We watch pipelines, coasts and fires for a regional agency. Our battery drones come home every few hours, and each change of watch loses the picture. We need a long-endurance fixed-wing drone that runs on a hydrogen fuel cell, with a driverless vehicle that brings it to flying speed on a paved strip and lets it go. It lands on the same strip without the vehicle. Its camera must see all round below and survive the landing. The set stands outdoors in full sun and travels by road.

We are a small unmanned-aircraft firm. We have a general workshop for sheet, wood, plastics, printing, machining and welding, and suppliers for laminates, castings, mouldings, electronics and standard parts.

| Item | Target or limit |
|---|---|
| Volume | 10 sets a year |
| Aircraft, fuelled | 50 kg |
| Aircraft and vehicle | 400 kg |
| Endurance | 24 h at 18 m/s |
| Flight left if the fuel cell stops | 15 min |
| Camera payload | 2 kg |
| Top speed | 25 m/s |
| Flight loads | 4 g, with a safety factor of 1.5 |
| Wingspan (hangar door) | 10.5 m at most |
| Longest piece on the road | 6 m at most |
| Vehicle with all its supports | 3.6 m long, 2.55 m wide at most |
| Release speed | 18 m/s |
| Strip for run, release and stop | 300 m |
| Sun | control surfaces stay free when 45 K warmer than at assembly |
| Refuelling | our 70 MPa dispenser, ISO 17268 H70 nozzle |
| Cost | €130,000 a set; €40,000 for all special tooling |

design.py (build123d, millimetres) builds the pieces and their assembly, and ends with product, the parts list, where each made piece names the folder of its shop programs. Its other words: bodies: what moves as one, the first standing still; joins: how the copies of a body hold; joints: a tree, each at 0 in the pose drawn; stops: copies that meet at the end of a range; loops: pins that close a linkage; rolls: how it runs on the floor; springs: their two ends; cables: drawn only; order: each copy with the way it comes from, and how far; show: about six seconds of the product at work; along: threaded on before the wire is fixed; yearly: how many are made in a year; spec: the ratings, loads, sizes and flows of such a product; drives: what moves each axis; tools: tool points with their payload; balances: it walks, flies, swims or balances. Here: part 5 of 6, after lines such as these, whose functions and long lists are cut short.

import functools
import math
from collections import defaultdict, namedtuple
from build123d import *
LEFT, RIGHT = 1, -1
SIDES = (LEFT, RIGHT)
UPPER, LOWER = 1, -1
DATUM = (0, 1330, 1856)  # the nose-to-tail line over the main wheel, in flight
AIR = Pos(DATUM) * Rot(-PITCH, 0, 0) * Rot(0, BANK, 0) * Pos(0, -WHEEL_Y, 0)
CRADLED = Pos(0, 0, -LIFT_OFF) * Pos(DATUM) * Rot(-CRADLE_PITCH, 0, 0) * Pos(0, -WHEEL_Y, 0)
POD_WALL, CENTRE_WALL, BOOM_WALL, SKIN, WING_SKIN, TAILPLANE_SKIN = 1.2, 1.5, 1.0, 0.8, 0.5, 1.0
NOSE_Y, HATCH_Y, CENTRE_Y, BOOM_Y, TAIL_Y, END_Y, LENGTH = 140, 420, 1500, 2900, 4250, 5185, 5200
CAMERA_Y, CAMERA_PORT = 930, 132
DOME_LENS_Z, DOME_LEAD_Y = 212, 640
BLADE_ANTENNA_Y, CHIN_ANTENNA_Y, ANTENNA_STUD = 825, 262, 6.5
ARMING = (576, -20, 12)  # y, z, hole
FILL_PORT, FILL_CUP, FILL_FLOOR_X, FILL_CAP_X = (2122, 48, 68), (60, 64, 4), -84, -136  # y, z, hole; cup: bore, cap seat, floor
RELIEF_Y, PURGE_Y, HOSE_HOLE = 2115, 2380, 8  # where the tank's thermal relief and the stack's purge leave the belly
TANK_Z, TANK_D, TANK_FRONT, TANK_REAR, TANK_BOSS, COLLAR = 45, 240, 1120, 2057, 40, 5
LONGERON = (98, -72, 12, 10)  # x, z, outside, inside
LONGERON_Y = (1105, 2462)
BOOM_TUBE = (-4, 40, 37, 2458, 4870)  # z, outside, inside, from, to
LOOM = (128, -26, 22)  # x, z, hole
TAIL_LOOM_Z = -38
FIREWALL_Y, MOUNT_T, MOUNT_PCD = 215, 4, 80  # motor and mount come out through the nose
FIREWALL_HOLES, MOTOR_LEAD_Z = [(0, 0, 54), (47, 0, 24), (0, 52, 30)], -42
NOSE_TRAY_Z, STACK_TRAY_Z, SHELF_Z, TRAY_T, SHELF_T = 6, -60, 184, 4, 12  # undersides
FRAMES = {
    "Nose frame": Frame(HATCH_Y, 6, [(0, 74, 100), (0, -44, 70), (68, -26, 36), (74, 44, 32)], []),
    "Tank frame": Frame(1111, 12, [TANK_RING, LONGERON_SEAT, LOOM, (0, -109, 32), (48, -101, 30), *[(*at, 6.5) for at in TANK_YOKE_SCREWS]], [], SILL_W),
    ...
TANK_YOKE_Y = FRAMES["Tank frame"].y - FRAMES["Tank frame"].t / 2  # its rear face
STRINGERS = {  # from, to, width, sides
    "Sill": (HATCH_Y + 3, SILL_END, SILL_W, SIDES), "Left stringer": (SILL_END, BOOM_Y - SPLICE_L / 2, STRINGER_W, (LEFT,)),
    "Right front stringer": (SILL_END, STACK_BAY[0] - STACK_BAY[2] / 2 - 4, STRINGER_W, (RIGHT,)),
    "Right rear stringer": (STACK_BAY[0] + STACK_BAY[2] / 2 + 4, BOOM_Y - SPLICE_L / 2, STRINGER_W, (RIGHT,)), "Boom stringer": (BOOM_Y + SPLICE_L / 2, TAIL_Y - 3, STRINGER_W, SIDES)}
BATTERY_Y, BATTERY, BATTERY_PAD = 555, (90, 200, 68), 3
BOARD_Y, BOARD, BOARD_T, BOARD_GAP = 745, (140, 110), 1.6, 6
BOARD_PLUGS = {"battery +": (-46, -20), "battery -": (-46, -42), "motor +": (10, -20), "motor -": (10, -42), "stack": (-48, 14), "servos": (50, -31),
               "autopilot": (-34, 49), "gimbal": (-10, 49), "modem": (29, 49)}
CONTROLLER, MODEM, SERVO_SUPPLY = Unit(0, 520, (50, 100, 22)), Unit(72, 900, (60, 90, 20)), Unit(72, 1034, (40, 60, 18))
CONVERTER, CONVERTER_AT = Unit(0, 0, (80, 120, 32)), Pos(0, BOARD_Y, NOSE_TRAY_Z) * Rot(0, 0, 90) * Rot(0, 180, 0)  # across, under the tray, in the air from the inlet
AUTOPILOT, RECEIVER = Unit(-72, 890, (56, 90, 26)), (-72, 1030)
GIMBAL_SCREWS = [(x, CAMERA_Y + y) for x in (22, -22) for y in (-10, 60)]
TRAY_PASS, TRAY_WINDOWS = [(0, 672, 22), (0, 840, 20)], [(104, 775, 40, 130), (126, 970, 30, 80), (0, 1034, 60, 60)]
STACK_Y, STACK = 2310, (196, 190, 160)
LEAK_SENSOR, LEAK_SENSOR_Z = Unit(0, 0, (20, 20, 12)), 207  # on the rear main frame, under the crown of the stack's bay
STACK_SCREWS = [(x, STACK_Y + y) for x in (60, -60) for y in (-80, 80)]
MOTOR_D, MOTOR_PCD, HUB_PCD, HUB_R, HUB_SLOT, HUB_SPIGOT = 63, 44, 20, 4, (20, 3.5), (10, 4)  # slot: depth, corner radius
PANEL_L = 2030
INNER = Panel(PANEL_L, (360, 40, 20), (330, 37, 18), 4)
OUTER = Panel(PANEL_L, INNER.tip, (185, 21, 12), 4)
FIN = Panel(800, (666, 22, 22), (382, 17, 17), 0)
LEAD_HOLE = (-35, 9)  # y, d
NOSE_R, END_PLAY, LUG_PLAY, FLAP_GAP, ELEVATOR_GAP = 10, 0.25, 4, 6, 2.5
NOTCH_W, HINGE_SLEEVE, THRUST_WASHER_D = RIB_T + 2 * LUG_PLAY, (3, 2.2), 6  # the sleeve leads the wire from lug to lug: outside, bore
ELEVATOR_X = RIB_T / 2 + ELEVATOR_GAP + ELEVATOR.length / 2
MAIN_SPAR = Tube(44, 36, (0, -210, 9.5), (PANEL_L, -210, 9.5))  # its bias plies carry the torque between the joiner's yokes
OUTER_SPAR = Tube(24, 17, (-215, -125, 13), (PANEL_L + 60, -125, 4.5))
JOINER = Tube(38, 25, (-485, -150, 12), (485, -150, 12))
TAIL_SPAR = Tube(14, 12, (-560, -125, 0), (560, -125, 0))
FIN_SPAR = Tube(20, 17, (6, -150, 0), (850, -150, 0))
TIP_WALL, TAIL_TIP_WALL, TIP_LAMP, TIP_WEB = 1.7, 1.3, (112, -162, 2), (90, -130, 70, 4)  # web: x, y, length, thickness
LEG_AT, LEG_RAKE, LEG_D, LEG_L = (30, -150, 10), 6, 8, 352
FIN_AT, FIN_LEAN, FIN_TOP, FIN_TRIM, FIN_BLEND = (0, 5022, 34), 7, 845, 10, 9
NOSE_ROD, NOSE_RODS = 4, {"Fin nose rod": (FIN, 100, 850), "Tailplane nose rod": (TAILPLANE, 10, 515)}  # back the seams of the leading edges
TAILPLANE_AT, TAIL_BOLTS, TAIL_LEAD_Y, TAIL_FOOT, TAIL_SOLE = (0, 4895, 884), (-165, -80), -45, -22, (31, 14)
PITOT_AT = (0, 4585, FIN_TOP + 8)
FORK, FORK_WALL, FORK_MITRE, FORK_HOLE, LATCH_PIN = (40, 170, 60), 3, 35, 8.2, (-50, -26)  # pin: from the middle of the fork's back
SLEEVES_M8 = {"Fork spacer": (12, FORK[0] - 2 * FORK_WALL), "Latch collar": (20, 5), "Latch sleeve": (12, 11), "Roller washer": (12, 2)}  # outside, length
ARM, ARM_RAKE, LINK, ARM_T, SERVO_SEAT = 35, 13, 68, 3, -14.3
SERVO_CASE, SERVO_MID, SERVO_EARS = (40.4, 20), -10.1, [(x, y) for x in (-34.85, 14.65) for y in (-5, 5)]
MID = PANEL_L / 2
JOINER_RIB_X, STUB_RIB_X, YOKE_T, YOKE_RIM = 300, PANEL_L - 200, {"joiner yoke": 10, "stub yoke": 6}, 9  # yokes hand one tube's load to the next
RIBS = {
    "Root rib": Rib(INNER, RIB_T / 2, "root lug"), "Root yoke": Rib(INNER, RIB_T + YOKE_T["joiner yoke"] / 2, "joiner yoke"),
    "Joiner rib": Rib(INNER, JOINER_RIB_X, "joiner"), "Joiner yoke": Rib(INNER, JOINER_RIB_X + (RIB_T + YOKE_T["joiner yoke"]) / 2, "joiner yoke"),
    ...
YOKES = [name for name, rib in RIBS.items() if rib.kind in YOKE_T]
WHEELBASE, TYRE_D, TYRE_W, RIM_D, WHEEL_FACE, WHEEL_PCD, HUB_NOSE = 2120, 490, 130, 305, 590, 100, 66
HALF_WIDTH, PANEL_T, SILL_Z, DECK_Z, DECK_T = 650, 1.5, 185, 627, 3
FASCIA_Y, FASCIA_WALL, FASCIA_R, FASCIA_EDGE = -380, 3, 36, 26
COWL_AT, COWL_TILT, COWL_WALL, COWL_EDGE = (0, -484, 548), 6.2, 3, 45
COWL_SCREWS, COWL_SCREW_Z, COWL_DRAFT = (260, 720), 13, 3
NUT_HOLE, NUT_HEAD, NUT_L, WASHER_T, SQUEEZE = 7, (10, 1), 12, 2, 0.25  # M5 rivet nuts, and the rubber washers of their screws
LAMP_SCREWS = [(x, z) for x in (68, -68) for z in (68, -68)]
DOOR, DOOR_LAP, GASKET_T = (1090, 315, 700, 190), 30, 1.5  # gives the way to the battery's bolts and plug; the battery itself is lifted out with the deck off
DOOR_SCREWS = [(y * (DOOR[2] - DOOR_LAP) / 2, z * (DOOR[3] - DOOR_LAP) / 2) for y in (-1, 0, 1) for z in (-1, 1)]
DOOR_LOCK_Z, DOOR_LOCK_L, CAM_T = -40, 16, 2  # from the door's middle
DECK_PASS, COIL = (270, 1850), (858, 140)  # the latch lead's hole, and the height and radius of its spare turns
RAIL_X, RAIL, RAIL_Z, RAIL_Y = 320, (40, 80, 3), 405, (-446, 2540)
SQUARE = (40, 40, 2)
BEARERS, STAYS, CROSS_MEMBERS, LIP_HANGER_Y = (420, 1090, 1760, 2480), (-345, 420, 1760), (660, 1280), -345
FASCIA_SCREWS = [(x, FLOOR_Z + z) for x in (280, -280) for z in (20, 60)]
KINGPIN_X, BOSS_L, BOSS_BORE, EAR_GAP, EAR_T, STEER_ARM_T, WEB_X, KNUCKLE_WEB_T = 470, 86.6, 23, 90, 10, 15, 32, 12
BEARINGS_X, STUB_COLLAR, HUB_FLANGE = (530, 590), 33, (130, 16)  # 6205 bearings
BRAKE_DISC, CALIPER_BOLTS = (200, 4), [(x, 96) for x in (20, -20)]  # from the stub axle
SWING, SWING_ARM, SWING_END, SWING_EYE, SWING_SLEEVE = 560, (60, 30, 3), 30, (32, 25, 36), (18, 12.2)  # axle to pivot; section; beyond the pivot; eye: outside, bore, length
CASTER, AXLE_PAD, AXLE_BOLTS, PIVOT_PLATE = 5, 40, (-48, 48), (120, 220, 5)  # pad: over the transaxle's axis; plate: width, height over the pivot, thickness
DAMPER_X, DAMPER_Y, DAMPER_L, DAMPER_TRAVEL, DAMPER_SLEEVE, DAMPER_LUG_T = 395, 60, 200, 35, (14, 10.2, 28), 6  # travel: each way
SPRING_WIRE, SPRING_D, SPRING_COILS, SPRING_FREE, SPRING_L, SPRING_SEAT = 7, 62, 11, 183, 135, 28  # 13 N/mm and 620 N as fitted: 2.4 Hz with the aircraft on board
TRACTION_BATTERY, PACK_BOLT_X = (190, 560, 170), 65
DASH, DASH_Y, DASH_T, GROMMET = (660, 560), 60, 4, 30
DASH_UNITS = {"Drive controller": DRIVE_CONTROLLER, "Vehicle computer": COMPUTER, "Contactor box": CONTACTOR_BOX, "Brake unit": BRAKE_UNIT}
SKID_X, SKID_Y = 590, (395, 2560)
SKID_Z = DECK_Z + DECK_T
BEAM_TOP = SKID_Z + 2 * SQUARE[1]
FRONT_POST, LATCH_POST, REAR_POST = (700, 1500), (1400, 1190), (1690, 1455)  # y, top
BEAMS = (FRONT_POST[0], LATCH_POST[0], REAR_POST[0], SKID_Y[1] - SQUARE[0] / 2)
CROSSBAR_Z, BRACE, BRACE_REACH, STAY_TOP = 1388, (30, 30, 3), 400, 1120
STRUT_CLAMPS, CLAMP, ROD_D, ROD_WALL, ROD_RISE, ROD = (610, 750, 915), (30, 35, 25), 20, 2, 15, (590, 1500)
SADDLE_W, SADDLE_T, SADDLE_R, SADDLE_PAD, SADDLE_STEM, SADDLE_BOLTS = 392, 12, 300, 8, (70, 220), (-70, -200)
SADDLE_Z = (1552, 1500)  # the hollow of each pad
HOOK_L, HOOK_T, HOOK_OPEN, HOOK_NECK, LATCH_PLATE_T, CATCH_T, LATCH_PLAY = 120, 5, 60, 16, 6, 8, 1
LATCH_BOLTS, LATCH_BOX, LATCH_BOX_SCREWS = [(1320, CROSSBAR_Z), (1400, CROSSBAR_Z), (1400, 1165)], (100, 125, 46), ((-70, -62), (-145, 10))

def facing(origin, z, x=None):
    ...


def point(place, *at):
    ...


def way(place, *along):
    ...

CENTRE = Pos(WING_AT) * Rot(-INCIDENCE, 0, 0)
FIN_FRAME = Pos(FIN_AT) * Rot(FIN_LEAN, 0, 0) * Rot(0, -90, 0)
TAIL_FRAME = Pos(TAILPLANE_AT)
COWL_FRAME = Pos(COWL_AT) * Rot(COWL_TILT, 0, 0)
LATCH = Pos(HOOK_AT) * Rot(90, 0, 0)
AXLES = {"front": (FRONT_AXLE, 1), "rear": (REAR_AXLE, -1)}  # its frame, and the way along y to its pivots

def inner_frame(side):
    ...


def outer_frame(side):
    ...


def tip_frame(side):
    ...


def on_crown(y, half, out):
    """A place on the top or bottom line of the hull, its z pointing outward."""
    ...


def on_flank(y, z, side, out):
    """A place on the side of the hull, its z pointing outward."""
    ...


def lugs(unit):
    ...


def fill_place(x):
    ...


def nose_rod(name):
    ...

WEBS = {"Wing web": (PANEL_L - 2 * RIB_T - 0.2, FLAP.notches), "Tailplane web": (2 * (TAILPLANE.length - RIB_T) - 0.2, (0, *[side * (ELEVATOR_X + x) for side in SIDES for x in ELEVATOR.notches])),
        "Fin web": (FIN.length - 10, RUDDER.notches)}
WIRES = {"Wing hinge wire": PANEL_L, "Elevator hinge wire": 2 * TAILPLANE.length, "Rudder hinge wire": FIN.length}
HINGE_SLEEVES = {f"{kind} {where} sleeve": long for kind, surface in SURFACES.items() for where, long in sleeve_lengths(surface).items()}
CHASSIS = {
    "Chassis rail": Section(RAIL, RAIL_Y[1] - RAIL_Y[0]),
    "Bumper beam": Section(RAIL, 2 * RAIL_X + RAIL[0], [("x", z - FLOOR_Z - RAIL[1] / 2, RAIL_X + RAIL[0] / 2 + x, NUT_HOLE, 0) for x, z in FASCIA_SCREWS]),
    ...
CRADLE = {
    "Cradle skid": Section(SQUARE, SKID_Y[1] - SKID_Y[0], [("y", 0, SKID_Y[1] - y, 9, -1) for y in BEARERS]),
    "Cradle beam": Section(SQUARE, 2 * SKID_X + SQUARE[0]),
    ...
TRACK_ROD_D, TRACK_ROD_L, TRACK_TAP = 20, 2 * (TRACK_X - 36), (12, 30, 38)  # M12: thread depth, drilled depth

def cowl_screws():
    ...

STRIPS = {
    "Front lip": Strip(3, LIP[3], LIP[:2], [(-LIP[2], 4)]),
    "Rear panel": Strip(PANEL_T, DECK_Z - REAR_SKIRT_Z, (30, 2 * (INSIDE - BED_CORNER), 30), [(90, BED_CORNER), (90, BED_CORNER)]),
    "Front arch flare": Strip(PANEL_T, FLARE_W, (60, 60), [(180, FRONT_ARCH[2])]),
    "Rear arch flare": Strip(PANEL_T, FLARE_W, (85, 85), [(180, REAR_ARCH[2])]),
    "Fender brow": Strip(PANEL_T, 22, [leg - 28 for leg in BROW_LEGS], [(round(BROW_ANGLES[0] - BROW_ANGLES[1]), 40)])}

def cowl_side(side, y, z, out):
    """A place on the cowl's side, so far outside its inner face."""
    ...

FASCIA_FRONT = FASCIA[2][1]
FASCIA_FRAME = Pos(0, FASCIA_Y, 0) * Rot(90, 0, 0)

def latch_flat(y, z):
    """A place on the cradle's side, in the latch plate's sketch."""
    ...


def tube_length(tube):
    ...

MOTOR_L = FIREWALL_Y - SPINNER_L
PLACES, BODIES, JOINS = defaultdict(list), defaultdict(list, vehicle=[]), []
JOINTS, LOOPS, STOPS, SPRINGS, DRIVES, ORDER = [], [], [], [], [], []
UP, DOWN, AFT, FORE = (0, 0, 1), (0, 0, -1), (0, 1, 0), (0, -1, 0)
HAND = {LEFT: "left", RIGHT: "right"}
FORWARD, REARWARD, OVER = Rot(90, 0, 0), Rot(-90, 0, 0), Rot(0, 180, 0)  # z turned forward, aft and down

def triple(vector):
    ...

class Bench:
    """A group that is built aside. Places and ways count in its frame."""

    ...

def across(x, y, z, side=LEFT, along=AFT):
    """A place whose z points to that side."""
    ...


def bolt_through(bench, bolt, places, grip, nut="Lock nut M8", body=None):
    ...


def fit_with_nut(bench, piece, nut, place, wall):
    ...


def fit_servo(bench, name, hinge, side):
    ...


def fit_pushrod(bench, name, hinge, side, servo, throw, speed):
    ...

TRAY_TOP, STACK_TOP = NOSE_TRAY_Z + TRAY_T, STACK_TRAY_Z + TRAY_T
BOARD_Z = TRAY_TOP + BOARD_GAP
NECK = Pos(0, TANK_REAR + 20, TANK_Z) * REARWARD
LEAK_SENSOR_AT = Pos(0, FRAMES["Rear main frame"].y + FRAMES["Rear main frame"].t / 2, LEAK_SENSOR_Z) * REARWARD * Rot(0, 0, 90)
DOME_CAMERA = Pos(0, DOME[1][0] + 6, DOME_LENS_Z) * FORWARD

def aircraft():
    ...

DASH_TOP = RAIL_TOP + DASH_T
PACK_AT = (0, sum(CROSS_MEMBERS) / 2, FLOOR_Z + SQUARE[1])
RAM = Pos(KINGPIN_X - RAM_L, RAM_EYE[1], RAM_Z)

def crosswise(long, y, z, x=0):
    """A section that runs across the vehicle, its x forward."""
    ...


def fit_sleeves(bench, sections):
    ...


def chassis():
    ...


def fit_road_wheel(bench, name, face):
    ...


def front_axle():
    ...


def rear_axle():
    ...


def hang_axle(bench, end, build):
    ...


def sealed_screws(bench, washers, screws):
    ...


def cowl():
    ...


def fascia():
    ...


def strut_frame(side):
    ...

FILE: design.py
def cradle():
    bench, half = Bench("cradle", "vehicle"), SQUARE[0] / 2
    first = bench.put("Cradle beam", crosswise(CRADLE["Cradle beam"].long, BEAMS[0], BEAM_TOP - half))
    skids = bench.put("Cradle skid", [Pos(side * SKID_X, SKID_Y[1], SKID_Z + half) * FORWARD for side in SIDES], DOWN, weld=first)
    beams = first + bench.put("Cradle beam", [crosswise(CRADLE["Cradle beam"].long, y, BEAM_TOP - half) for y in BEAMS[1:]], UP, weld=skids)
    posts = [bench.put(piece, Pos(0, y, BEAM_TOP), weld=[beam])[0] for piece, y, beam in zip(("Front post", "Latch post", "Rear post"), BEAMS, beams)]
    bench.put("Crossbar", Pos(0, REAR_POST[0] - half, CROSSBAR_Z) * FORWARD, (1, 0, 0), 50, weld=posts[::2])
    for y, beam, post in zip(BEAMS[:2], beams, posts):  # flush with the posts' front faces, where the struts cross them
        braces = bench.put("Brace", [facing((side * (half + BRACE_REACH), y - half + BRACE[1] / 2, BEAM_TOP), (-side, 0, 1), (-side, 0, -1)) for side in SIDES], AFT, weld=[beam, post])
    bench.put("Stay", facing((0, LATCH_POST[0] + half, STAY_TOP), (0, 1, -1), (0, -1, -1)), (1, 0, 0), weld=posts[1:])
    struts = []
    for side, brace in zip(SIDES, braces):
        struts += bench.put("Wing strut", strut_frame(side), FORE, 50, weld=[posts[1], brace, *struts])
        bench.put("Strut clamp", [strut_frame(side) * Pos(BRACE[0] / 2, 0, z) for z in STRUT_CLAMPS], (-side, 0, 1), weld=struts[-1:])
    fit_sleeves(bench, CRADLE)
    for side in SIDES:
        rod = strut_frame(side) * Pos(BRACE[0] / 2 + ROD_RISE, 0, 0)
        tube = bench.put("Strut rod", rod * Pos(0, 0, ROD[0]), travel=360)
        bench.put("Set screw", [rod * across(ROD_D / 2 + 10, 0, z) for z in STRUT_CLAMPS], travel=15)
        top = Pos(point(rod, 0, 0, ROD[1])) * Pos(0, 0, 8) * Rot(0, 0, 90 - side * 90)
        bench.put("Head pad", top * Pos(0, 0, 9), glue=bench.put("Strut head", top, (side, 0, 1), 60, glue=tube))
    for y, z, turn in ((FRONT_POST[0] - half, SADDLE_Z[0], Rot(0, 0, 0)), (REAR_POST[0] + half, SADDLE_Z[1], Rot(0, 0, 180))):
        seat = Pos(0, y, z) * turn * FORWARD
        bench.put("Saddle pad", seat, UP, glue=bench.put("Saddle", seat))
        bolt_through(bench, "Bolt M8x65", [seat * Pos(0, at, SADDLE_T) for at in SADDLE_BOLTS], SADDLE_T + SQUARE[0])
    plate = LATCH * across(SERVO_SEAT, 0, 0)
    bench.put("Latch plate", plate * Pos(0, 0, -LATCH_PLATE_T))
    bolt_through(bench, "Bolt M8x60", [plate * Pos(*latch_flat(*LATCH_BOLTS[2]))], LATCH_PLATE_T + SQUARE[0])
    bench.put("Latch catch", plate)
    bolt_through(bench, "Bolt M8x65", [plate * Pos(*latch_flat(*at), CATCH_T) for at in LATCH_BOLTS[:2]], CATCH_T + LATCH_PLATE_T + SQUARE[0])
    bench.frame = LATCH
    servo = fit_servo(bench, "latch", Location(), LEFT)
    bench.put("Hook spacer", across(SERVO_SEAT + CATCH_T, 0, 0))
    bench.put("Latch hook", across(ARM_T / 2 - HOOK_T, 0, 0), body="latch")
    bench.put("Hook pivot", across(SERVO_SEAT, 0, 0))
    bench.put("Jam nut M6", across(SERVO_SEAT - LATCH_PLATE_T, 0, 0) * OVER, travel=10)
    fit_pushrod(bench, "latch", Location(), LEFT, servo, [-HOOK_OPEN, 0], 400)
    bench.put("Latch box", across(SERVO_SEAT, 0, 0), travel=60)
    bench.put("Tapping screw", [across(SERVO_SEAT + 3, *at) for at in LATCH_BOX_SCREWS], travel=60)
    return bench


def vehicle():
    bench = chassis()
    bench.put("Traction battery", Pos(PACK_AT))
    bench.reroute((0, 0, 10), (0, sum(BEARERS[2:]) / 2 - PACK_AT[1], 0), (0, 0, 320))
    bolt_through(bench, "Bolt M8x60", [Pos(side * PACK_BOLT_X, y, PACK_AT[2] + 5) for side in SIDES for y in CROSS_MEMBERS], 5 + SQUARE[1])
    for piece, unit in DASH_UNITS.items():
        bench.put(piece, Pos(unit.x, DASH_Y + unit.y, DASH_TOP))
        bolt_through(bench, "Screw M5x16", [Pos(x, DASH_Y + y, DASH_TOP + 5) for x, y in lugs(unit)], 5 + DASH_T, "Lock nut M5")
    bench.put("Deck grommet", Pos(*tuple(RAM.position)[:2], DASH_TOP), press=["Dash plate-1"])
    hang_axle(bench, "front", front_axle)
    hang_axle(bench, "rear", rear_axle)
    for side in SIDES:
        for end, (frame, _) in AXLES.items():
            fit_road_wheel(bench, f"{HAND[side]} {end} wheel", frame * across(WHEEL_FACE, 0, 0, side))
        door = across(HALF_WIDTH, *DOOR[:2], side, (0, side, 0))
        bench.put("Door gasket", door, glue=[f"Side panel-{SIDES.index(side) + 1}"])
        bench.put("Battery door", door * Pos(0, 0, NUT_HEAD[1]))  # on the nuts' heads, which leave the gasket two thirds
        bench.put("Door screw", [door * Pos(*at, NUT_HEAD[1] + PANEL_T) for at in DOOR_SCREWS])
        lock = door * Pos(0, DOOR_LOCK_Z, NUT_HEAD[1] + PANEL_T)
        fit_with_nut(bench, "Door lock", "Panel nut M20", lock, PANEL_T)
        bench.put("Lock cam", lock * Pos(0, 0, -DOOR_LOCK_L), (-side, 0, 0))
        bench.put("Screw M4x10", lock * Pos(0, 0, -DOOR_LOCK_L - CAM_T) * OVER)
    bench.take(fascia(), FORE, 120)
    seats = [FASCIA_FRAME * Pos(*at, FASCIA_FRONT) for at in FASCIA_SCREWS]
    sealed_screws(bench, seats, seats)
    bench.take(cowl(), way(COWL_FRAME, *UP))
    sealed_screws(bench, [COWL_FRAME * cowl_side(side, y, COWL_SCREW_Z, COWL_WALL) for side in SIDES for y in COWL_SCREWS],
                  [across(*at, side) * Pos(0, 0, COWL_WALL / 2) for side in SIDES for at in cowl_screws()])
    bench.put("Deck grommet", Pos(*DECK_PASS, SKID_Z), press=bench.put("Deck", Pos(0, 0, DECK_Z)))
    bench.take(cradle())
    bolt_through(bench, "Bolt M8x100", [Pos(side * SKID_X, y, SKID_Z + SQUARE[1]) for side in SIDES for y in BEARERS], 2 * SQUARE[1] + DECK_T)
    return bench


LINE = vehicle()
LINE.take(aircraft(), UP, 300)
ORDER += LINE.steps
settle = (CRADLED * AIR.inverse()).wrapped.Transformation().GetRotation()
settle = Vector(settle.X(), settle.Y(), settle.Z())
SETTLE_ANGLE = round(2 * math.degrees(math.asin(settle.length)), 2)
JOINTS.insert(0, {"name": "launch", "type": "turn-slide", "on": "vehicle", "moves": "aircraft", "at": list(DATUM), "axis": list(UP), "about": triple(settle.normalized()),
                  "range": {"slide": [0, 900], "turn": [0, SETTLE_ANGLE]}, "loose": True})


# ======== Materials, bought parts and cables
def made(material, finish, *names):
    return {name: {"folder": name.lower().replace(" ", "_"), "material": material, "finish": finish} for name in names}


def bought(sold_as, material, finish, grams, *threads):
    return {"bought": sold_as, "material": material, "finish": finish, "grams": round(grams, 1), **({"threads": list(threads)} if threads else {})}


def thread(male, d, pitch, start, end):
    return {"male": male, "d": d, "pitch": pitch, "from": triple(start), "to": triple(end)}


def stud(d, pitch, long):
    return thread(True, d, pitch, (0, 0, 0), (0, 0, -long))


def tapped(d, pitch, places, deep):
    return [thread(False, d, pitch, place.position, point(place, 0, 0, deep)) for place in places]


def carbon_tube(d, bore, long):
    return bought(f"roll-wrapped carbon tube {d} x {bore}, {long:.0f} long", "carbon fibre", "black plastic", 0.00155 * math.pi / 4 * (d * d - bore * bore) * long)


def shoulder_screw(d, long, size, pitch, reach, grams):
    return bought(f"shoulder screw {d} x {long}, M{size}, ISO 7379, 12.9", "alloy steel 12.9", "blackened steel", grams, stud(size, pitch, reach))


def panel_nut(size, d, pitch, high, grams):
    return bought(f"thin panel nut {size}, {high} thick, brass", "brass", "brass", grams, *tapped(d, pitch, [Location()], high))


WHITE, BLACK, GREY = "white plastic", "#17191b plastic", "#b4b7b8 plastic"
BLACK_PAINT, ALUMINIUM, STEEL = "#17191b paint", "aluminium 6061-T6", "mild steel S235"
SERVO = "sealed UAV servo, 20 mm case, 8.4 V, 3.2 N m, CAN in and out, with aluminium arm"
STRONG_SERVO = "sealed brushless UAV servo, 20 mm case, 8.4 V, 6 N m, CAN in and out, with aluminium arm"
OUTRUNNER = "brushless outrunner motor 63 x 78, 48 V, 2.6 kW, 110 rpm/V, two sealed ball bearings, Hall sensor"
TURRET = "retractable EO camera gimbal with lift, pan and tilt motors and slip ring, 12 V 20 W"
TRANSAXLE = "electric transaxle, AC motor 72 V 10 kW, gearbox 8:1 with differential, piped hydraulic drum brakes and spring parking brake"
STEERING_RAM = "electric ball screw actuator 12 V, 110 stroke, 2 kN, with brake and encoder"
DAMPER = f"coil-over damper {DAMPER_L + DAMPER_TRAVEL} x {2 * DAMPER_TRAVEL}, with bump stop, M40 x 1.5 body and sleeved 10 mm eyes"
ARM_BUSH = f"rubber-bonded suspension bush 12 x {SWING_EYE[1]} x {RAIL[0]}"
ROAD_WHEEL, ROD_END = "steel wheel 12 x 4J, 4 x 100, with tubeless tyre 130/70-12", "rod end M12, male, steel on PTFE"
HEAD_LIGHT, STOP_SWITCH = "round LED head lamp 12 V 15 W", "emergency stop 22 mm, two break contacts"
PIECES = {
    **made("ASA", WHITE, "Nose cowl", "Hatch", "Centre back", "Boom back", "Rudder skin"),
    **made("ASA", BLACK, "Nose belly", "Centre belly", "Boom belly", "Left tail shell", "Right tail shell", "Flap skin", "Elevator skin", "Tailplane upper skin", "Tailplane lower skin",
           *[f"{hand} {panel} {face} skin" for hand in ("Left", "Right") for panel in ("inner", "outer") for face in ("upper", "lower")]),
    **made("ABS", BLACK, "Cowl", "Fascia", "Servo cover"),
    **made("PA12", WHITE, "Dome", "Firewall", "Boom frame", "Tank seat", "Hatch block", "Keel block", "Battery clamp", "Root tongue", "Fin root block",
           "Stack door", "Upper door rail", "Lower door rail"),
    **made("PA12", GREY, "Keel fairing", "Latch box"),
    **made("PA12", BLACK, "Tail plug", "Left vent", "Right vent", "Spinner", "Wing centre", "Centre trailing edge", "Left wing tip", "Right wing tip", "Tailplane tip", "Tailplane block", "Fin cap",
           "Outrigger fork", "Tail fork", "Strut head", "Port collar", "Fill cup"),
    **made("plywood", "plywood", *FRAMES, *[rib for rib in RIBS if rib not in YOKES], *WEBS, *STRINGERS, "Tank yoke", "Nose tray", "Stack tray", "Wing shelf", "Flap rib", "Rudder rib"),
    **made("foam", "black foam", "Tank collar", "Tank buffer", "Battery pad", "Damper pad", "Saddle pad", "Head pad", "Door gasket"),
    **made("foam", "#c9d6e2 foam", *[f"{hand} {panel} {face} core" for hand in ("Left", "Right") for panel in ("inner", "outer") for face in ("upper", "lower")]),
    **made("FR4", "green plastic", "Power board"),
    **made("stainless steel 304", "stainless steel", *WIRES, "Latch hook"),
    **made(ALUMINIUM, "aluminium", *CRADLE, "Strut clamp", "Motor mount", "Propeller hub", "Backplate", "Flap horn", "Rudder horn", "Deck", "Wheel hub"),
    **made(ALUMINIUM, BLACK_PAINT, "Saddle", "Latch plate", "Latch catch"),
    **made("aluminium 7075-T6", "aluminium", *YOKES),
    **made("aluminium 7075-T6", BLACK_PAINT, "Strut rod"),
    **made("aluminium 6063-T6", BLACK_PAINT, "Main fork"),
    **made(STEEL, BLACK_PAINT, *CHASSIS, *STRIPS, "Kingpin boss", "Knuckle ear", "Steering arm", "Knuckle web", "Track rod", "Ram bracket", "Dash plate", "Side panel", "Battery door",
           "Pivot plate", "Damper lug", "Arm eye"),
    **made("spring steel", "zinc steel", "Coil spring"),
    **made("structural steel S355", BLACK_PAINT, "Stub axle"),
    **{name: carbon_tube(tube.d, tube.bore, tube_length(tube))
       for name, tube in (("Main spar", MAIN_SPAR), ("Outer spar", OUTER_SPAR), ("Wing joiner", JOINER), ("Tailplane spar", TAIL_SPAR), ("Fin spar", FIN_SPAR))},
    "Boom tube": carbon_tube(*BOOM_TUBE[1:3], BOOM_TUBE[4] - BOOM_TUBE[3]),
    "Longeron": carbon_tube(*LONGERON[2:], LONGERON_Y[1] - LONGERON_Y[0]),
    **{name: bought(f"pultruded carbon rod {NOSE_ROD}, {tube_length(nose_rod(name)):.0f} long", "carbon fibre", BLACK, 0.0195 * tube_length(nose_rod(name))) for name in NOSE_RODS},
    "Outrigger leg": bought(f"pultruded glass fibre rod {LEG_D}, {LEG_L} long", "glass fibre", GREY, 35),
    "Servo": bought(SERVO, "aluminium", BLACK_PAINT, 64), "Strong servo": bought(STRONG_SERVO, "aluminium", BLACK_PAINT, 78),
    **{name: bought(sold_as, "aluminium", "aluminium", 5, *tapped(3, 0.5, [Pos(ARM, 0, -ARM_T / 2 - SERVO_SEAT)], ARM_T)) for name, sold_as in (("Servo arm", SERVO), ("Strong servo arm", STRONG_SERVO))},
    **{name: bought(f"nylon guide tube {HINGE_SLEEVE[0]} x {HINGE_SLEEVE[1]}, {long:g} long", "PA12", WHITE, 0.0033 * long) for name, long in HINGE_SLEEVES.items()},
    "Thrust washer": bought(f"spacer sleeve {HINGE_SLEEVE[1]} x {THRUST_WASHER_D} x {LUG_PLAY - END_PLAY}, nylon", "PA6", WHITE, 0.1),
    "Ball link": bought("ball link M3, 4 mm bore", "PA6-GF30", BLACK, 2, thread(False, 3, 0.5, (20, 0, 0), (8, 0, 0))),
    "Motor base": bought(OUTRUNNER, "aluminium", "aluminium", 130, *tapped(4, 0.7, PolarLocations(MOTOR_PCD / 2, 4, 45), 8)),
    "Motor windings": bought(OUTRUNNER, "copper", "copper", 420),
    "Motor bell": bought(OUTRUNNER, "steel", BLACK_PAINT, 350, *tapped(4, 0.7, [at * Pos(0, 0, MOTOR_L) for at in PolarLocations(HUB_PCD / 2, 4, 45)], -9.8)),
    "Propeller blade": bought("carbon folding propeller blade for 30 x 16 in, 10 mm root", "carbon fibre", BLACK, 75),
    "Hydrogen tank": bought("type III hydrogen cylinder 30 L, 700 bar, M18 x 1.5 neck, with 1.2 kg of gas", "carbon fibre", "#2a2d30 plastic", 18500, *tapped(18, 1.5, [Pos(0, 0, TANK_REAR - TANK_FRONT + 20)], -30)),
    "Regulator": bought("hydrogen tank valve and regulator 700 to 0.5 bar, with shut-off solenoid 12 V, thermal relief, sensor and fill union", "aluminium", "aluminium", 650, stud(18, 1.5, 22)),
    "Fill receptacle": bought("hydrogen filling receptacle ISO 17268 H70, with check valve and filter, M16 bulkhead stud", "stainless steel", "stainless steel", 150, stud(16, 1.5, 16)),
    "Fuel cell": bought("air-cooled PEM fuel cell module 1.2 kW, 50 V at full load, 73 V open, with fans, purge valve and controller", "aluminium", "#8d9296 paint", 3500,
                        *tapped(4, 0.7, [Pos(x, y - STACK_Y, 0) for x, y in STACK_SCREWS], 8)),
    "Leak sensor": bought("hydrogen leak sensor, 0 to 4% in air, 12 V 0.5 W", "PBT", BLACK, 12),
    "Stack converter": bought("fuel cell DC/DC converter 1.2 kW, buck-boost, 40 to 80 V in, 49 V out, with stack and charge current limits, reverse blocking and CAN", "aluminium", "aluminium", 420),
    "Flight battery": bought("lithium-ion pack 12S, 44 V 7 Ah, with protection board, current sensor, thermistor, CAN and AS150 anti-spark plug", "PVC", "#1f4f9c plastic", 2000),
    "Motor controller": bought("brushless motor controller 60 V 120 A, with brake and propeller parking", "aluminium", BLACK_PAINT, 230),
    "Modem": bought("5G video and telemetry modem 12 V 8 W", "aluminium", "aluminium", 140),
    "Servo supply": bought("servo supply and CAN hub, 60 V to 8.4 V, 30 A peak, three separately fused outputs", "aluminium", "#a32020 paint", 55),
    "Autopilot": bought("autopilot with inertial sensors and 900 MHz radio, 12 V 4 W", "aluminium", "#d9701e paint", 130),
    "Satellite receiver": bought("GNSS receiver with patch antenna and compass, 5 V 0.5 W", "ABS", BLACK, 45),
    "Gimbal frame": bought(TURRET, "aluminium", BLACK_PAINT, 180, *tapped(3, 0.5, [Pos(x, y - CAMERA_Y, 0) for x, y in GIMBAL_SCREWS], -3)),
    "Gimbal carriage": bought(TURRET, "aluminium", "aluminium", 170),
    "Gimbal yoke": bought(TURRET, "aluminium", "#3c4044 paint", 230),
    "Gimbal ball": bought(TURRET, "aluminium", "#3c4044 paint", 620),
    "Dome camera": bought("bullet camera 14 mm, 12 V 1 W", "aluminium", BLACK, 18),
    "Blade antenna": bought("5G blade antenna, SMA", "ABS", WHITE, 60, stud(6.35, 0.706, 10)),
    "Chin antenna": bought("900 MHz stub antenna, SMA", "ABS", BLACK, 12, stud(6.35, 0.706, 8)),
    "Arming switch": bought("sealed arming switch 12 mm, 60 V 1 A", "stainless steel", "stainless steel", 14, stud(12, 1, 14)),
    "Fill port plug": bought("blanking plug 60", "rubber EPDM", "white rubber", 20),
    "Left tip lamp": bought("LED navigation light 8.4 V 2 W, red, fused", "PC", "#ff5a2a plastic", 9),
    "Right tip lamp": bought("LED navigation light 8.4 V 2 W, green, fused", "PC", "#cfeedd plastic", 9),
    "Pitot probe": bought("pitot-static probe 5 x 130 with air data sensor, CAN", "stainless steel", "stainless steel", 16),
    "Small wheel": bought("rubber wheel 50 x 16, 4 mm bore", "rubber", "black rubber", 20),
    "Main wheel": bought("rubber wheel 80 x 28, 8 mm ball-bearing hub", "rubber", "black rubber", 150),
    "Wheel rim": bought(ROAD_WHEEL, "steel", "#2b2e31 paint", 3900),
    "Tyre": bought(ROAD_WHEEL, "rubber", "black rubber", 4100),
    "Hub cap": bought("push-on rubber hub cap for 66", "rubber EPDM", "#55595c rubber", 70),
    "Transaxle": bought(TRANSAXLE, "aluminium", BLACK_PAINT, 52000, *tapped(10, 1.5, [Pos(side * RAIL_X, y, AXLE_PAD) for side in SIDES for y in AXLE_BOLTS], -16)),
    "Half shaft": bought(TRANSAXLE, "steel", "blackened steel", 4200, *tapped(12, 1.75, PolarLocations(WHEEL_PCD / 2, 4, 45), -HUB_FLANGE[1])),
    "Damper body": bought(DAMPER, "aluminium", BLACK_PAINT, 380, thread(True, 40, 1.5, (0, 0, SPRING_SEAT + SPRING_L + 15), (0, 0, SPRING_SEAT + SPRING_L - 35))),
    "Damper rod": bought(DAMPER, "steel", "chrome", 330), "Damper sleeve": bought(DAMPER, "steel", "zinc steel", 16),
    "Spring nut": bought("spring seat nut M40 x 1.5 for a coil-over damper", "aluminium", "aluminium", 38, *tapped(40, 1.5, [Location()], 8)),
    "Arm bush": bought(ARM_BUSH, "steel", "blackened steel", 40), "Bush sleeve": bought(ARM_BUSH, "steel", "zinc steel", 43),
    "Brake disc": bought(f"brake disc {BRAKE_DISC[0]} x {BRAKE_DISC[1]}, bore {HUB_NOSE}, 4 holes on PCD {WHEEL_PCD}, hardened stainless 420", "stainless steel", "stainless steel", 860),
    "Brake caliper": bought("floating hydraulic brake caliper with pads, 32 mm piston", "aluminium", BLACK_PAINT, 780, *tapped(8, 1.25, [Pos(*at, KNUCKLE_WEB_T) for at in CALIPER_BOLTS], 18)),
    "Brake unit": bought("electro-hydraulic brake unit 12 V 15 A, 80 bar, two circuits, with reservoir, accumulator and CAN; applies without power", "aluminium", "aluminium", 2300),
    "Rod end": bought(ROD_END, "steel", "zinc steel", 70, thread(True, 12, 1.75, (22, 0, 0), (54, 0, 0))),
    "Rod end ball": bought(ROD_END, "steel", "steel", 22),
    "Steering ram": bought(STEERING_RAM, "aluminium", "aluminium", 1900),
    "Ram rod": bought(STEERING_RAM, "stainless steel", "stainless steel", 450),
    "Traction battery": bought("LiFePO4 high-current traction pack 72 V 20 Ah, 350 A, with protection board and thermistors", "steel", "#3c4044 paint", 20000),
    "Drive controller": bought("AC traction controller 72 V 350 A", "aluminium", "aluminium", 3400),
    "Vehicle computer": bought("drive-by-wire computer with RTK receiver and servo output, 12 V 40 W", "aluminium", BLACK_PAINT, 1700),
    "Contactor box": bought("main contactor 72 V 400 A with fuses and 12 V 30 A converter", "ABS", GREY, 2400),
    "Head lamp": bought(HEAD_LIGHT, "aluminium", "chrome", 480, *tapped(5, 0.8, [Pos(*at, -FASCIA_WALL) for at in LAMP_SCREWS], -5)),
    "Head lamp glass": bought(HEAD_LIGHT, "PC", "clear", 130),
    "Side lamp": bought("LED position lamp 12 V 2 W, M12 stud", "PC", "#c9cccd plastic", 45, stud(12, 1, 20)),
    "Front camera": bought("vehicle camera 12 V 2 W, M20 stud", "aluminium", "chrome", 70, stud(20, 1.5, 30)),
    "Roof antenna": bought("GNSS and 5G puck antenna, M12 stud", "ABS", BLACK, 130, stud(12, 1, 14)),
    "Whip antenna": bought("900 MHz whip antenna, SMA", "ABS", BLACK, 16, stud(6.35, 0.706, 10)),
    "Stop button": bought(STOP_SWITCH, "PA6", "#d8b020 plastic", 60, stud(22, 1.5, 14)),
    "Stop button head": bought(STOP_SWITCH, "PA6", "#c0281e plastic", 15),
    "Door lock": bought("quarter-turn key lock, M20 barrel", "zinc", "chrome", 45, stud(20, 1.5, DOOR_LOCK_L), *tapped(4, 0.7, [Pos(0, 0, -DOOR_LOCK_L)], 10)),
    "Lock cam": bought("cranked cam for a quarter-turn lock", "steel", "zinc steel", 14),
    "Bearing inner ring": {"bought": "BEARING 6205"}, "Bearing outer ring": {"bought": "BEARING 6205"},
    "Roller inner ring": {"bought": "BEARING 608"}, "Roller outer ring": {"bought": "BEARING 608"},
    **{name: bought(f"spacer sleeve {FORK_HOLE} x {d} x {long}, stainless", "stainless steel", "stainless steel", 0.0062 * (d * d - FORK_HOLE ** 2) * long) for name, (d, long) in SLEEVES_M8.items()},
    "Bearing spacer": bought("spacer sleeve 25 x 32 x 45, steel", "steel", "steel", 108),
    "Hub washer": bought("large or penny washer ISO7093 M10, 30 x 2.5, zinc steel", "steel", "zinc steel", 12),
    "Kingpin bush": bought("flanged plain bush 20 x 23 x 21.5, steel-backed PTFE", "steel", "bronze", 19),
    "Kingpin": shoulder_screw(20, 100, 16, 2, 22, 345), "Ram pin": shoulder_screw(12, 30, 10, 1.5, 16, 50),
    "Hook pivot": shoulder_screw(8, 16, 6, 1, 11, 13.5), "Link screw": shoulder_screw(4, 6, 3, 0.5, 4, 1.6),
    "Crush sleeve 12": bought("spacer sleeve 8.4 x 12 x 38, zinc steel", "steel", "zinc steel", 17),
    "Crush sleeve 16": bought("spacer sleeve 10.5 x 16 x 57, zinc steel", "steel", "zinc steel", 51),
    "Hose grommet": bought("rubber grommet for an 8 mm hole, 8 x 5, 1.5 mm panel", "rubber", "black rubber", 0.5),
    "Rivet nut": bought("blind rivet nut M5, flat head, sheet 0.5-3, steel", "steel", "zinc steel", 2, *tapped(5, 0.8, [Pos(0, 0, -NUT_L)], 5.5)),
    "Deck grommet": bought("snap bush 30 x 24, nylon", "PA6", BLACK, 1.6),
    "Hook spacer": bought("spacer sleeve 8.2 x 14 x 2.5, nylon", "PA6", WHITE, 0.3),
    "Board spacer": bought("spacer sleeve 3.2 x 6 x 6, nylon", "PA6", WHITE, 0.1),
    "Tee nut": bought("tee nut M5 x 8, four prongs, steel", "steel", "zinc steel", 2.7, *tapped(5, 0.8, [Pos(0, 0, 1.2)], -8)),
    "Hatch washer": bought("sealing washer 4.2 x 9 x 1.5", "rubber EPDM", "black rubber", 0.1),
    "Sealing washer": bought("sealing washer 5 x 14 x 2", "rubber EPDM", "black rubber", 0.4),
    "Antenna nut": panel_nut("1/4-36", 6.35, 0.706, 1.8, 0.4), "Panel nut M12": panel_nut("M12x1", 12, 1, 2, 1),
    "Panel nut M16": panel_nut("M16x1.5", 16, 1.5, 3, 3.5), "Panel nut M20": panel_nut("M20x1.5", 20, 1.5, 3, 4.7), "Panel nut M22": panel_nut("M22x1.5", 22, 1.5, 3, 6.4),
    **{name: {"bought": size} for name, size in (
        ("Pushrod", "ROD M3x48"), ("Jam nut M3", "ISO4032 M3"), ("Jam nut M6", "ISO4035 M6"), ("Jam nut M12", "ISO4035 M12"), ("Jam nut M16", "ISO4035 M16"),
        ("Insert M4", "INSERT M4x6"), ("Insert M5", "INSERT M5x8"), ("Hatch screw", "ISO7380 M4x10"), ("Door screw", "ISO7380 M5x16"), ("Tapping screw", "TAPPING 2.9x9.5"),
        ("Sunk screw", "ISO10642 M3x16"), ("Panel screw", "ISO7380 M5x20"), ("Set screw", "ISO4026 M6x10"), ("Wheel bolt", "ISO4017 M12x20"))},
    **{name: {"bought": f"{standard} {name.split()[-1]}"} for kind, standard in (("Screw M", "ISO4762"), ("Bolt M", "ISO4017"), ("Lock nut M", "ISO10511")) for name in PLACES if name.startswith(kind)}}
PIECES["Main spar"]["bought"] += ", a quarter of its plies at 45 degrees"
PIECES["Lamp screw"] = {"bought": "ISO7380 M5x10", "finish": "stainless steel"}
PIECES["Track rod"]["threads"] = [thread(False, TRACK_TAP[0], 1.75, (0, 0, end * TRACK_ROD_L / 2), (0, 0, end * (TRACK_ROD_L / 2 - TRACK_TAP[1]))) for end in (1, -1)]

# Rails of the aircraft:
#   Stack, 50 to 73 V, 24 A: fuel cell to the stack converter alone, which blocks any flow back.
#   44 to 49 V bus, 60 A rated, 83 A peak: the converter (24 A, through a 30 A fuse) and the flight battery (anti-spark plug, two 40 A fuses) meet on the power board, with M5 terminals for battery and motor controller.
#   The converter holds the bus to 49 V, 4.1 V a cell, and the charge to 7 A, which the pack reports to it over CAN.
#   Motor: three phases and a Hall lead from the motor controller, 83 A peak. The arming switch breaks the controller's enable loop; the autopilot commands it.
#   12 V, 0.5 A, from a fused converter of its own on the board: autopilot (with the satellite receiver).
#   12 V, 3 A, from the board's second converter, each behind a fuse: modem (with the dome camera) and gimbal (lift, pan and tilt motors behind its slip ring).
#   8.4 V, 30 A peak, with CAN, from the servo supply's three fused outputs: one for each wing's flap servo, aileron servo and tip lamp; one for rudder servo, both elevator servos and pitot probe.
#   The fuel cell's controller runs its fans and the tank's shut-off solenoid, reads the tank's sensor and reports to the autopilot.
#   It feeds and reads the leak sensor, and at 1% of hydrogen shuts the solenoid and keeps the fans running; the battery then flies the aircraft.
#   Gas: receptacle in the right flank, fill pipe, valve and regulator on the tank, hose, stack, purge hose. Air: motor inlet and chin inlet, frames' holes, stack, fans, side vents.
# Rails of the vehicle:
#   72 V, 350 A: traction battery, contactor box, drive controller, three phases to the transaxle. The stop button opens the contactor and cuts the brake unit's feed, which applies all four brakes.
#   12 V, 30 A, from the contactor box: brake unit, and vehicle computer with steering ram, latch servo (from its 8.4 V output), lamps, camera, antennas, and the transaxle's parking brake and encoder.
#   Brake fluid, 80 bar: the computer commands the brake unit over CAN. One circuit goes to the front calipers, 260 N m each at 50 bar, the other to the rear drums: 0.8 g, or 26 m from 20 m/s.
CABLES = []
PORT, STARBOARD = (1, 0, 0), (-1, 0, 0)
RED, DARK, PALE, BLUE = "red rubber", "black rubber", "#d5d8d2 rubber", "#2f6fd0 rubber"


# Plugs and cable ties aren't drawn
def run(frame, *points, body="aircraft"):
    """Points of a cable in one frame: x, y, z and, where it must be kept, the direction."""
    return [(body, point(frame, *at[:3]), way(frame, *at[3]) if at[3:] else None) for at in points]


def cable(d, finish, *runs):
    points = sum(runs, [])
    legs = [(b[1] - a[1]).normalized() for a, b in zip(points, points[1:])]
    CABLES.append({"d": d, "finish": finish, "through": [[body, [round(value, 1) for value in at], triple((along or before + after).normalized())]
                                                         for (body, at, along), before, after in zip(points, legs[:1] + legs, legs + legs[-1:])]})


def socket(unit, end, foot, aside=0, y=0):
    """Where a lead meets a unit's front (-1) or rear (1) socket."""
    wide, long, high = unit.size
    return unit.x + end * wide / 4 + aside, y + unit.y + end * (long / 2 + 4), foot + high / 2


def plug(name, aside=0):
    x, y = BOARD_PLUGS[name]
    return x, BOARD_Y + y + aside, BOARD_Z + BOARD_T


def loom(side, x, z, *names):
    return [(side * LOOM[0] + x, FRAMES[f"{name} frame"].y, LOOM[1] + z, AFT) for name in names]


def backward(points):
    return [(*at[:3], *[tuple(-Vector(along)) for along in at[3:]]) for at in reversed(points)]


def servo_lead(frame, x, z, side, leaving):
    """Between the row of lead holes and the servo whose horn stands at x."""
    end = -LINK + SERVO_MID + SERVO_CASE[0] / 2
    if leaving:
        return run(frame, (side * (x - 35), end, z + 4, AFT), (side * (x - 20), LEAD_HOLE[0], z, (side, 0, 0)))
    return run(frame, (side * (x - 70), LEAD_HOLE[0], z, (side, 0, 0)), (side * (x - 39), end, z - 4, FORE))


def lead_holes(frame, panel, side, start, end):
    return run(frame, *[(side * rib.x, LEAD_HOLE[0], panel.hinge_z, (side, 0, 0)) for rib in RIBS.values() if rib.panel is panel and start < rib.x < end and rib.kind not in ("servo", *YOKE_T)])

def wire_aircraft():
    rings = ("Hatch", "Front main", "Rear main")
    under, front, rear = NOSE_TRAY_Z - 11, CONTROLLER.y - CONTROLLER.size[1] / 2, CONTROLLER.y + CONTROLLER.size[1] / 2
    for x, finish in ((-5, RED), (0, DARK), (5, BLUE)):
        cable(4, finish, run(AIR, (x, FIREWALL_Y - 8, -29.3, (0, 1, -1.4)), (x, FIREWALL_Y + 8, MOTOR_LEAD_Z, AFT), (x, HATCH_Y - 10, -30, (0, 1, 0.3)), (x - 12, front, under, AFT)))
    cable(2, DARK, run(AIR, (-12, FIREWALL_Y - 8, -26.8, (0, 1, -1.4)), (0, FIREWALL_Y + 8, MOTOR_LEAD_Z + 5, AFT), (10, HATCH_Y - 10, -30, (0, 1, 0.3)), (-2, front, under, AFT)))  # Hall sensor
    inlet, outlet = (tuple(point(CONVERTER_AT, *socket(CONVERTER, end, 0))) for end in (1, -1))
    for x, finish, pole in ((3.6, RED, "+"), (-3.6, DARK, "-")):
        cable(6, finish, run(AIR, (x - 14, rear, under, AFT), (x, 635, -22, AFT), (x, TRAY_PASS[0][1], NOSE_TRAY_Z + 2, UP), (8 + x, 693 + 2 * x, 52 + 2 * x, AFT), (*plug(f"motor {pole}"), DOWN)))
        cable(6, finish, run(AIR, (-30, BATTERY_Y + BATTERY[1] / 2, 52 + 2 * x, AFT), (-40, 688 + 2 * x, 52 + 2 * x, AFT), (*plug(f"battery {pole}"), DOWN)))
        cable(5, finish, run(AIR, (-60, STACK_Y - 92, x, FORE), *backward([*loom(RIGHT, 0, x, "Tank", *rings), (-122, 2130, -20 + x)]), (-118, 880, -20 + x, FORE), (inlet[0], inlet[1] + x, inlet[2], PORT)))
        cable(5, finish, run(AIR, (outlet[0], outlet[1] + x, outlet[2], PORT), (100, 735 + x, NOSE_TRAY_Z + 2, UP), (60, 752 + x, 68, STARBOARD), (-20, 759 + x, 68, STARBOARD), (*plug("stack", -x), DOWN)))
    cable(2, DARK, run(AIR, (-38, BATTERY_Y + BATTERY[1] / 2, 30, AFT), (-80, 690, 28), (-100, 730, NOSE_TRAY_Z + 2, DOWN), (inlet[0], inlet[1] - 7, inlet[2] - 4, PORT)))  # the pack's CAN
    cable(5, DARK, run(AIR, (*plug("servos"), UP), (46, 750, 58, AFT), (33, 900, 40), (44, 970, 24), (*socket(SERVO_SUPPLY, -1, TRAY_TOP), AFT)))
    cable(3, RED, run(AIR, (*plug("autopilot"), UP), (-52, 802, 44, STARBOARD), (-76, 818, 34), (*socket(AUTOPILOT, -1, TRAY_TOP + 5, 2), AFT)))
    cable(3, RED, run(AIR, (*plug("modem"), UP), (42, 814, 40, AFT), (*socket(MODEM, -1, TRAY_TOP, 3), AFT)))
    nose_plate = CAMERA_Y - 20
    cable(3, RED, run(AIR, (*plug("gimbal"), UP), (-7, 816, 42), (-3, TRAY_PASS[1][1], NOSE_TRAY_Z + 2, DOWN), (-3, 865, -10, AFT), (-3, nose_plate, 4.5, (0, 1, 0.2))))
    cable(3, DARK, run(AIR, (*socket(MODEM, -1, TRAY_TOP, -3), FORE), (30, 832, 28, STARBOARD), (3, TRAY_PASS[1][1], NOSE_TRAY_Z + 2, DOWN), (3, 865, -10, AFT), (3, nose_plate, 4.5, (0, 1, 0.2))))
    top = TRAY_TOP + MODEM.size[2]
    cable(3, DARK, run(AIR * on_crown(BLADE_ANTENNA_Y, UPPER, POD_WALL), (0, 0, -10, DOWN)), run(AIR, (40, 900, 150), (MODEM.x, 870, top, DOWN)))
    cable(3, DARK, run(AIR * DOME_CAMERA, (0, 0, -24, DOWN), (0, -3, -70)), run(AIR * on_crown(DOME_LEAD_Y, UPPER, 0), (0, 0, 0, DOWN)), run(AIR, (60, 780, 130), (MODEM.x + 12, 870, top, DOWN)))
    pilot = socket(AUTOPILOT, 1, TRAY_TOP + 5)
    cable(3, DARK, run(AIR, (pilot[0] - 4, *pilot[1:], AFT), (RECEIVER[0], RECEIVER[1] - 27, TRAY_TOP + 5, AFT)))
    cable(3, DARK, run(AIR, (pilot[0] + 4, *pilot[1:], AFT), (0, 975, 30, PORT), (50, 975, 30), (*socket(MODEM, 1, TRAY_TOP), FORE)))
    cable(3, DARK, run(AIR, (*pilot, AFT), (-20, 1000, 38), (30, 1030, 44, PORT), (SERVO_SUPPLY.x, 1030, TRAY_TOP + 14, DOWN)))
    cable(3, DARK, run(AIR, (AUTOPILOT.x - 20, 935, 28, AFT), (-108, 1030, 56), (-112, TANK_YOKE_Y, 98, AFT), (-142, 1250, 34), *loom(RIGHT, 6, 0, *rings), (-110, 2130, -10), (-74, STACK_Y - 92, 20, AFT)))
    fore = socket(AUTOPILOT, -1, TRAY_TOP + 5, -3)
    cable(2, DARK, run(AIR, (*fore, FORE), (-84, 730, 30), (-30, 672, 32, PORT), (0, TRAY_PASS[0][1] - 6, NOSE_TRAY_Z + 2, DOWN), (-3, 620, -10), (-3, rear, under - 3, FORE)))
    cable(2.5, DARK, run(AIR * on_crown(CHIN_ANTENNA_Y, LOWER, POD_WALL), (0, 0, -8, DOWN)),
          run(AIR, (-30, 300, -40), (-68, HATCH_Y, -26, AFT), (-96, 640, -24), (-110, 760, NOSE_TRAY_Z + 2, (0, 1, 1)), (AUTOPILOT.x - 22, AUTOPILOT.y - 45, 28, AFT)))
    cable(3, DARK, run(AIR * on_flank(*ARMING[:2], LEFT, POD_WALL), (0, 0, -30, DOWN)), run(AIR, (CONTROLLER.size[0] / 2, CONTROLLER.y + 30, under, STARBOARD)))
    cable(6, BLUE, run(AIR * NECK, (0, 0, 68, UP)), run(AIR, (0, STACK_Y - 92, TANK_Z, AFT)))  # hydrogen at 0.5 bar
    cable(4, "stainless steel", run(AIR * fill_place(FILL_FLOOR_X), (0, 0, -16, DOWN)), run(AIR * NECK, (-34, 0, 38, PORT)))  # fill pipe, 700 bar
    cable(3, DARK, run(AIR * NECK, (58, 0, 38, PORT)), run(AIR, (84, 2160, TANK_Z, AFT), (70, STACK_Y - 92, TANK_Z, AFT)))
    cable(3, DARK, run(AIR * LEAK_SENSOR_AT, (*socket(LEAK_SENSOR, -1, 0), FORE)), run(AIR, (48, 2100, 185), (56, STACK_Y - 92, 80, AFT)))
    for y, z, finish in ((PURGE_Y, STACK_TOP + 6, BLUE), (RELIEF_Y, TANK_Z - 42, "stainless steel")):  # purge hose and relief pipe
        cable(5, finish, run(AIR, (0, y, z, DOWN)), run(AIR * on_crown(y, LOWER, 0), (0, 0, -10, UP), (0, 0, 8, UP)))

    def bus(x, z):
        return run(AIR, (*socket(SERVO_SUPPLY, 1, TRAY_TOP, x), AFT), (88 + x, 1083, 66 + z, UP), (108 + x, TANK_YOKE_Y, 102 + z, AFT), (142 + x, 1250, 34 + z), *loom(LEFT, x, z, *rings[:2]))
    for side in SIDES:
        inner, outer, k = AIR * inner_frame(side), AIR * outer_frame(side), 2.5 * side
        cable(4, DARK, bus(k, 3), run(AIR, (140, 1765 + k, 20), (126, 1810 + 2 * k, 104), (72, 1840 + 2 * k, 163), (12, 1860 + 2 * k, 180), (2 * k, 1895, 212, AFT), (3 * k, 1938, 236), (side * 22, 1975, 246)),
              run(AIR * CENTRE, (side * 68, LEAD_HOLE[0], INNER.hinge_z, (side, 0, 0))), lead_holes(inner, INNER, side, 0, MID), servo_lead(inner, MID, INNER.hinge_z, side, False))
        cable(4, DARK, servo_lead(inner, MID, INNER.hinge_z, side, True), lead_holes(inner, INNER, side, MID, PANEL_L), lead_holes(outer, OUTER, side, 0, MID), servo_lead(outer, MID, OUTER.hinge_z, side, False))
        cable(3, DARK, servo_lead(outer, MID, OUTER.hinge_z, side, True), lead_holes(outer, OUTER, side, MID, PANEL_L),
              run(AIR * tip_frame(side), (side * 88, -72, 3), (side * TIP_LAMP[0], TIP_LAMP[1] + 38, TIP_LAMP[2], FORE), (side * TIP_LAMP[0], TIP_LAMP[1] + 14, TIP_LAMP[2], FORE)))
    upright, tail, middle = AIR * FIN_FRAME, AIR * TAIL_FRAME, FIN.length / 2

    def elevator_lead(side, z, along=PORT):
        return run(tail, (side * RIBS["Inner elevator rib"].x, LEAD_HOLE[0], z, along))

    boom = [(0, y, TAIL_LOOM_Z, AFT) for y in (FRAMES["Stack frame"].y, BOOM_Y, FRAMES["Middle boom frame"].y, TAIL_Y)]
    cable(4, DARK, bus(0, -3), run(AIR, *loom(LEFT, 0, -3, "Rear main"), (116, 2370, TAIL_LOOM_Z, AFT), (50, 2428, TAIL_LOOM_Z, STARBOARD), *boom, (0, 4780, -32, AFT), (0, 4895, -30.5, AFT), (0, 4965, 0)),
          lead_holes(upright, FIN, LEFT, 0, middle), servo_lead(upright, middle, 0, LEFT, False))
    cable(3, DARK, servo_lead(upright, middle, 0, LEFT, True), lead_holes(upright, FIN, LEFT, middle, FIN.length),
          run(tail, (0, TAIL_LEAD_Y, -45, UP), (0, TAIL_LEAD_Y, -12, UP), (12, TAIL_LEAD_Y, 1, PORT)), elevator_lead(LEFT, -1.8), servo_lead(tail, ELEVATOR_X, 0, LEFT, False))
    cable(3, DARK, run(tail, (ELEVATOR_X - 41, -66, 0, STARBOARD)), elevator_lead(LEFT, 1.8, STARBOARD), run(tail, (0, TAIL_LEAD_Y - 3.5, 2, STARBOARD)),
          elevator_lead(RIGHT, 0, STARBOARD), servo_lead(tail, ELEVATOR_X, 0, RIGHT, False))
    cable(2, DARK, run(AIR, (*PITOT_AT, AFT), (-4, 4650, FIN_TOP - 8)), run(upright, (740, -205, 9), (722, -150, 13.2, AFT), (RIBS["Upper fin rib"].x, LEAD_HOLE[0], 2.8, STARBOARD), (middle - 4.3, -92, 0, STARBOARD)))
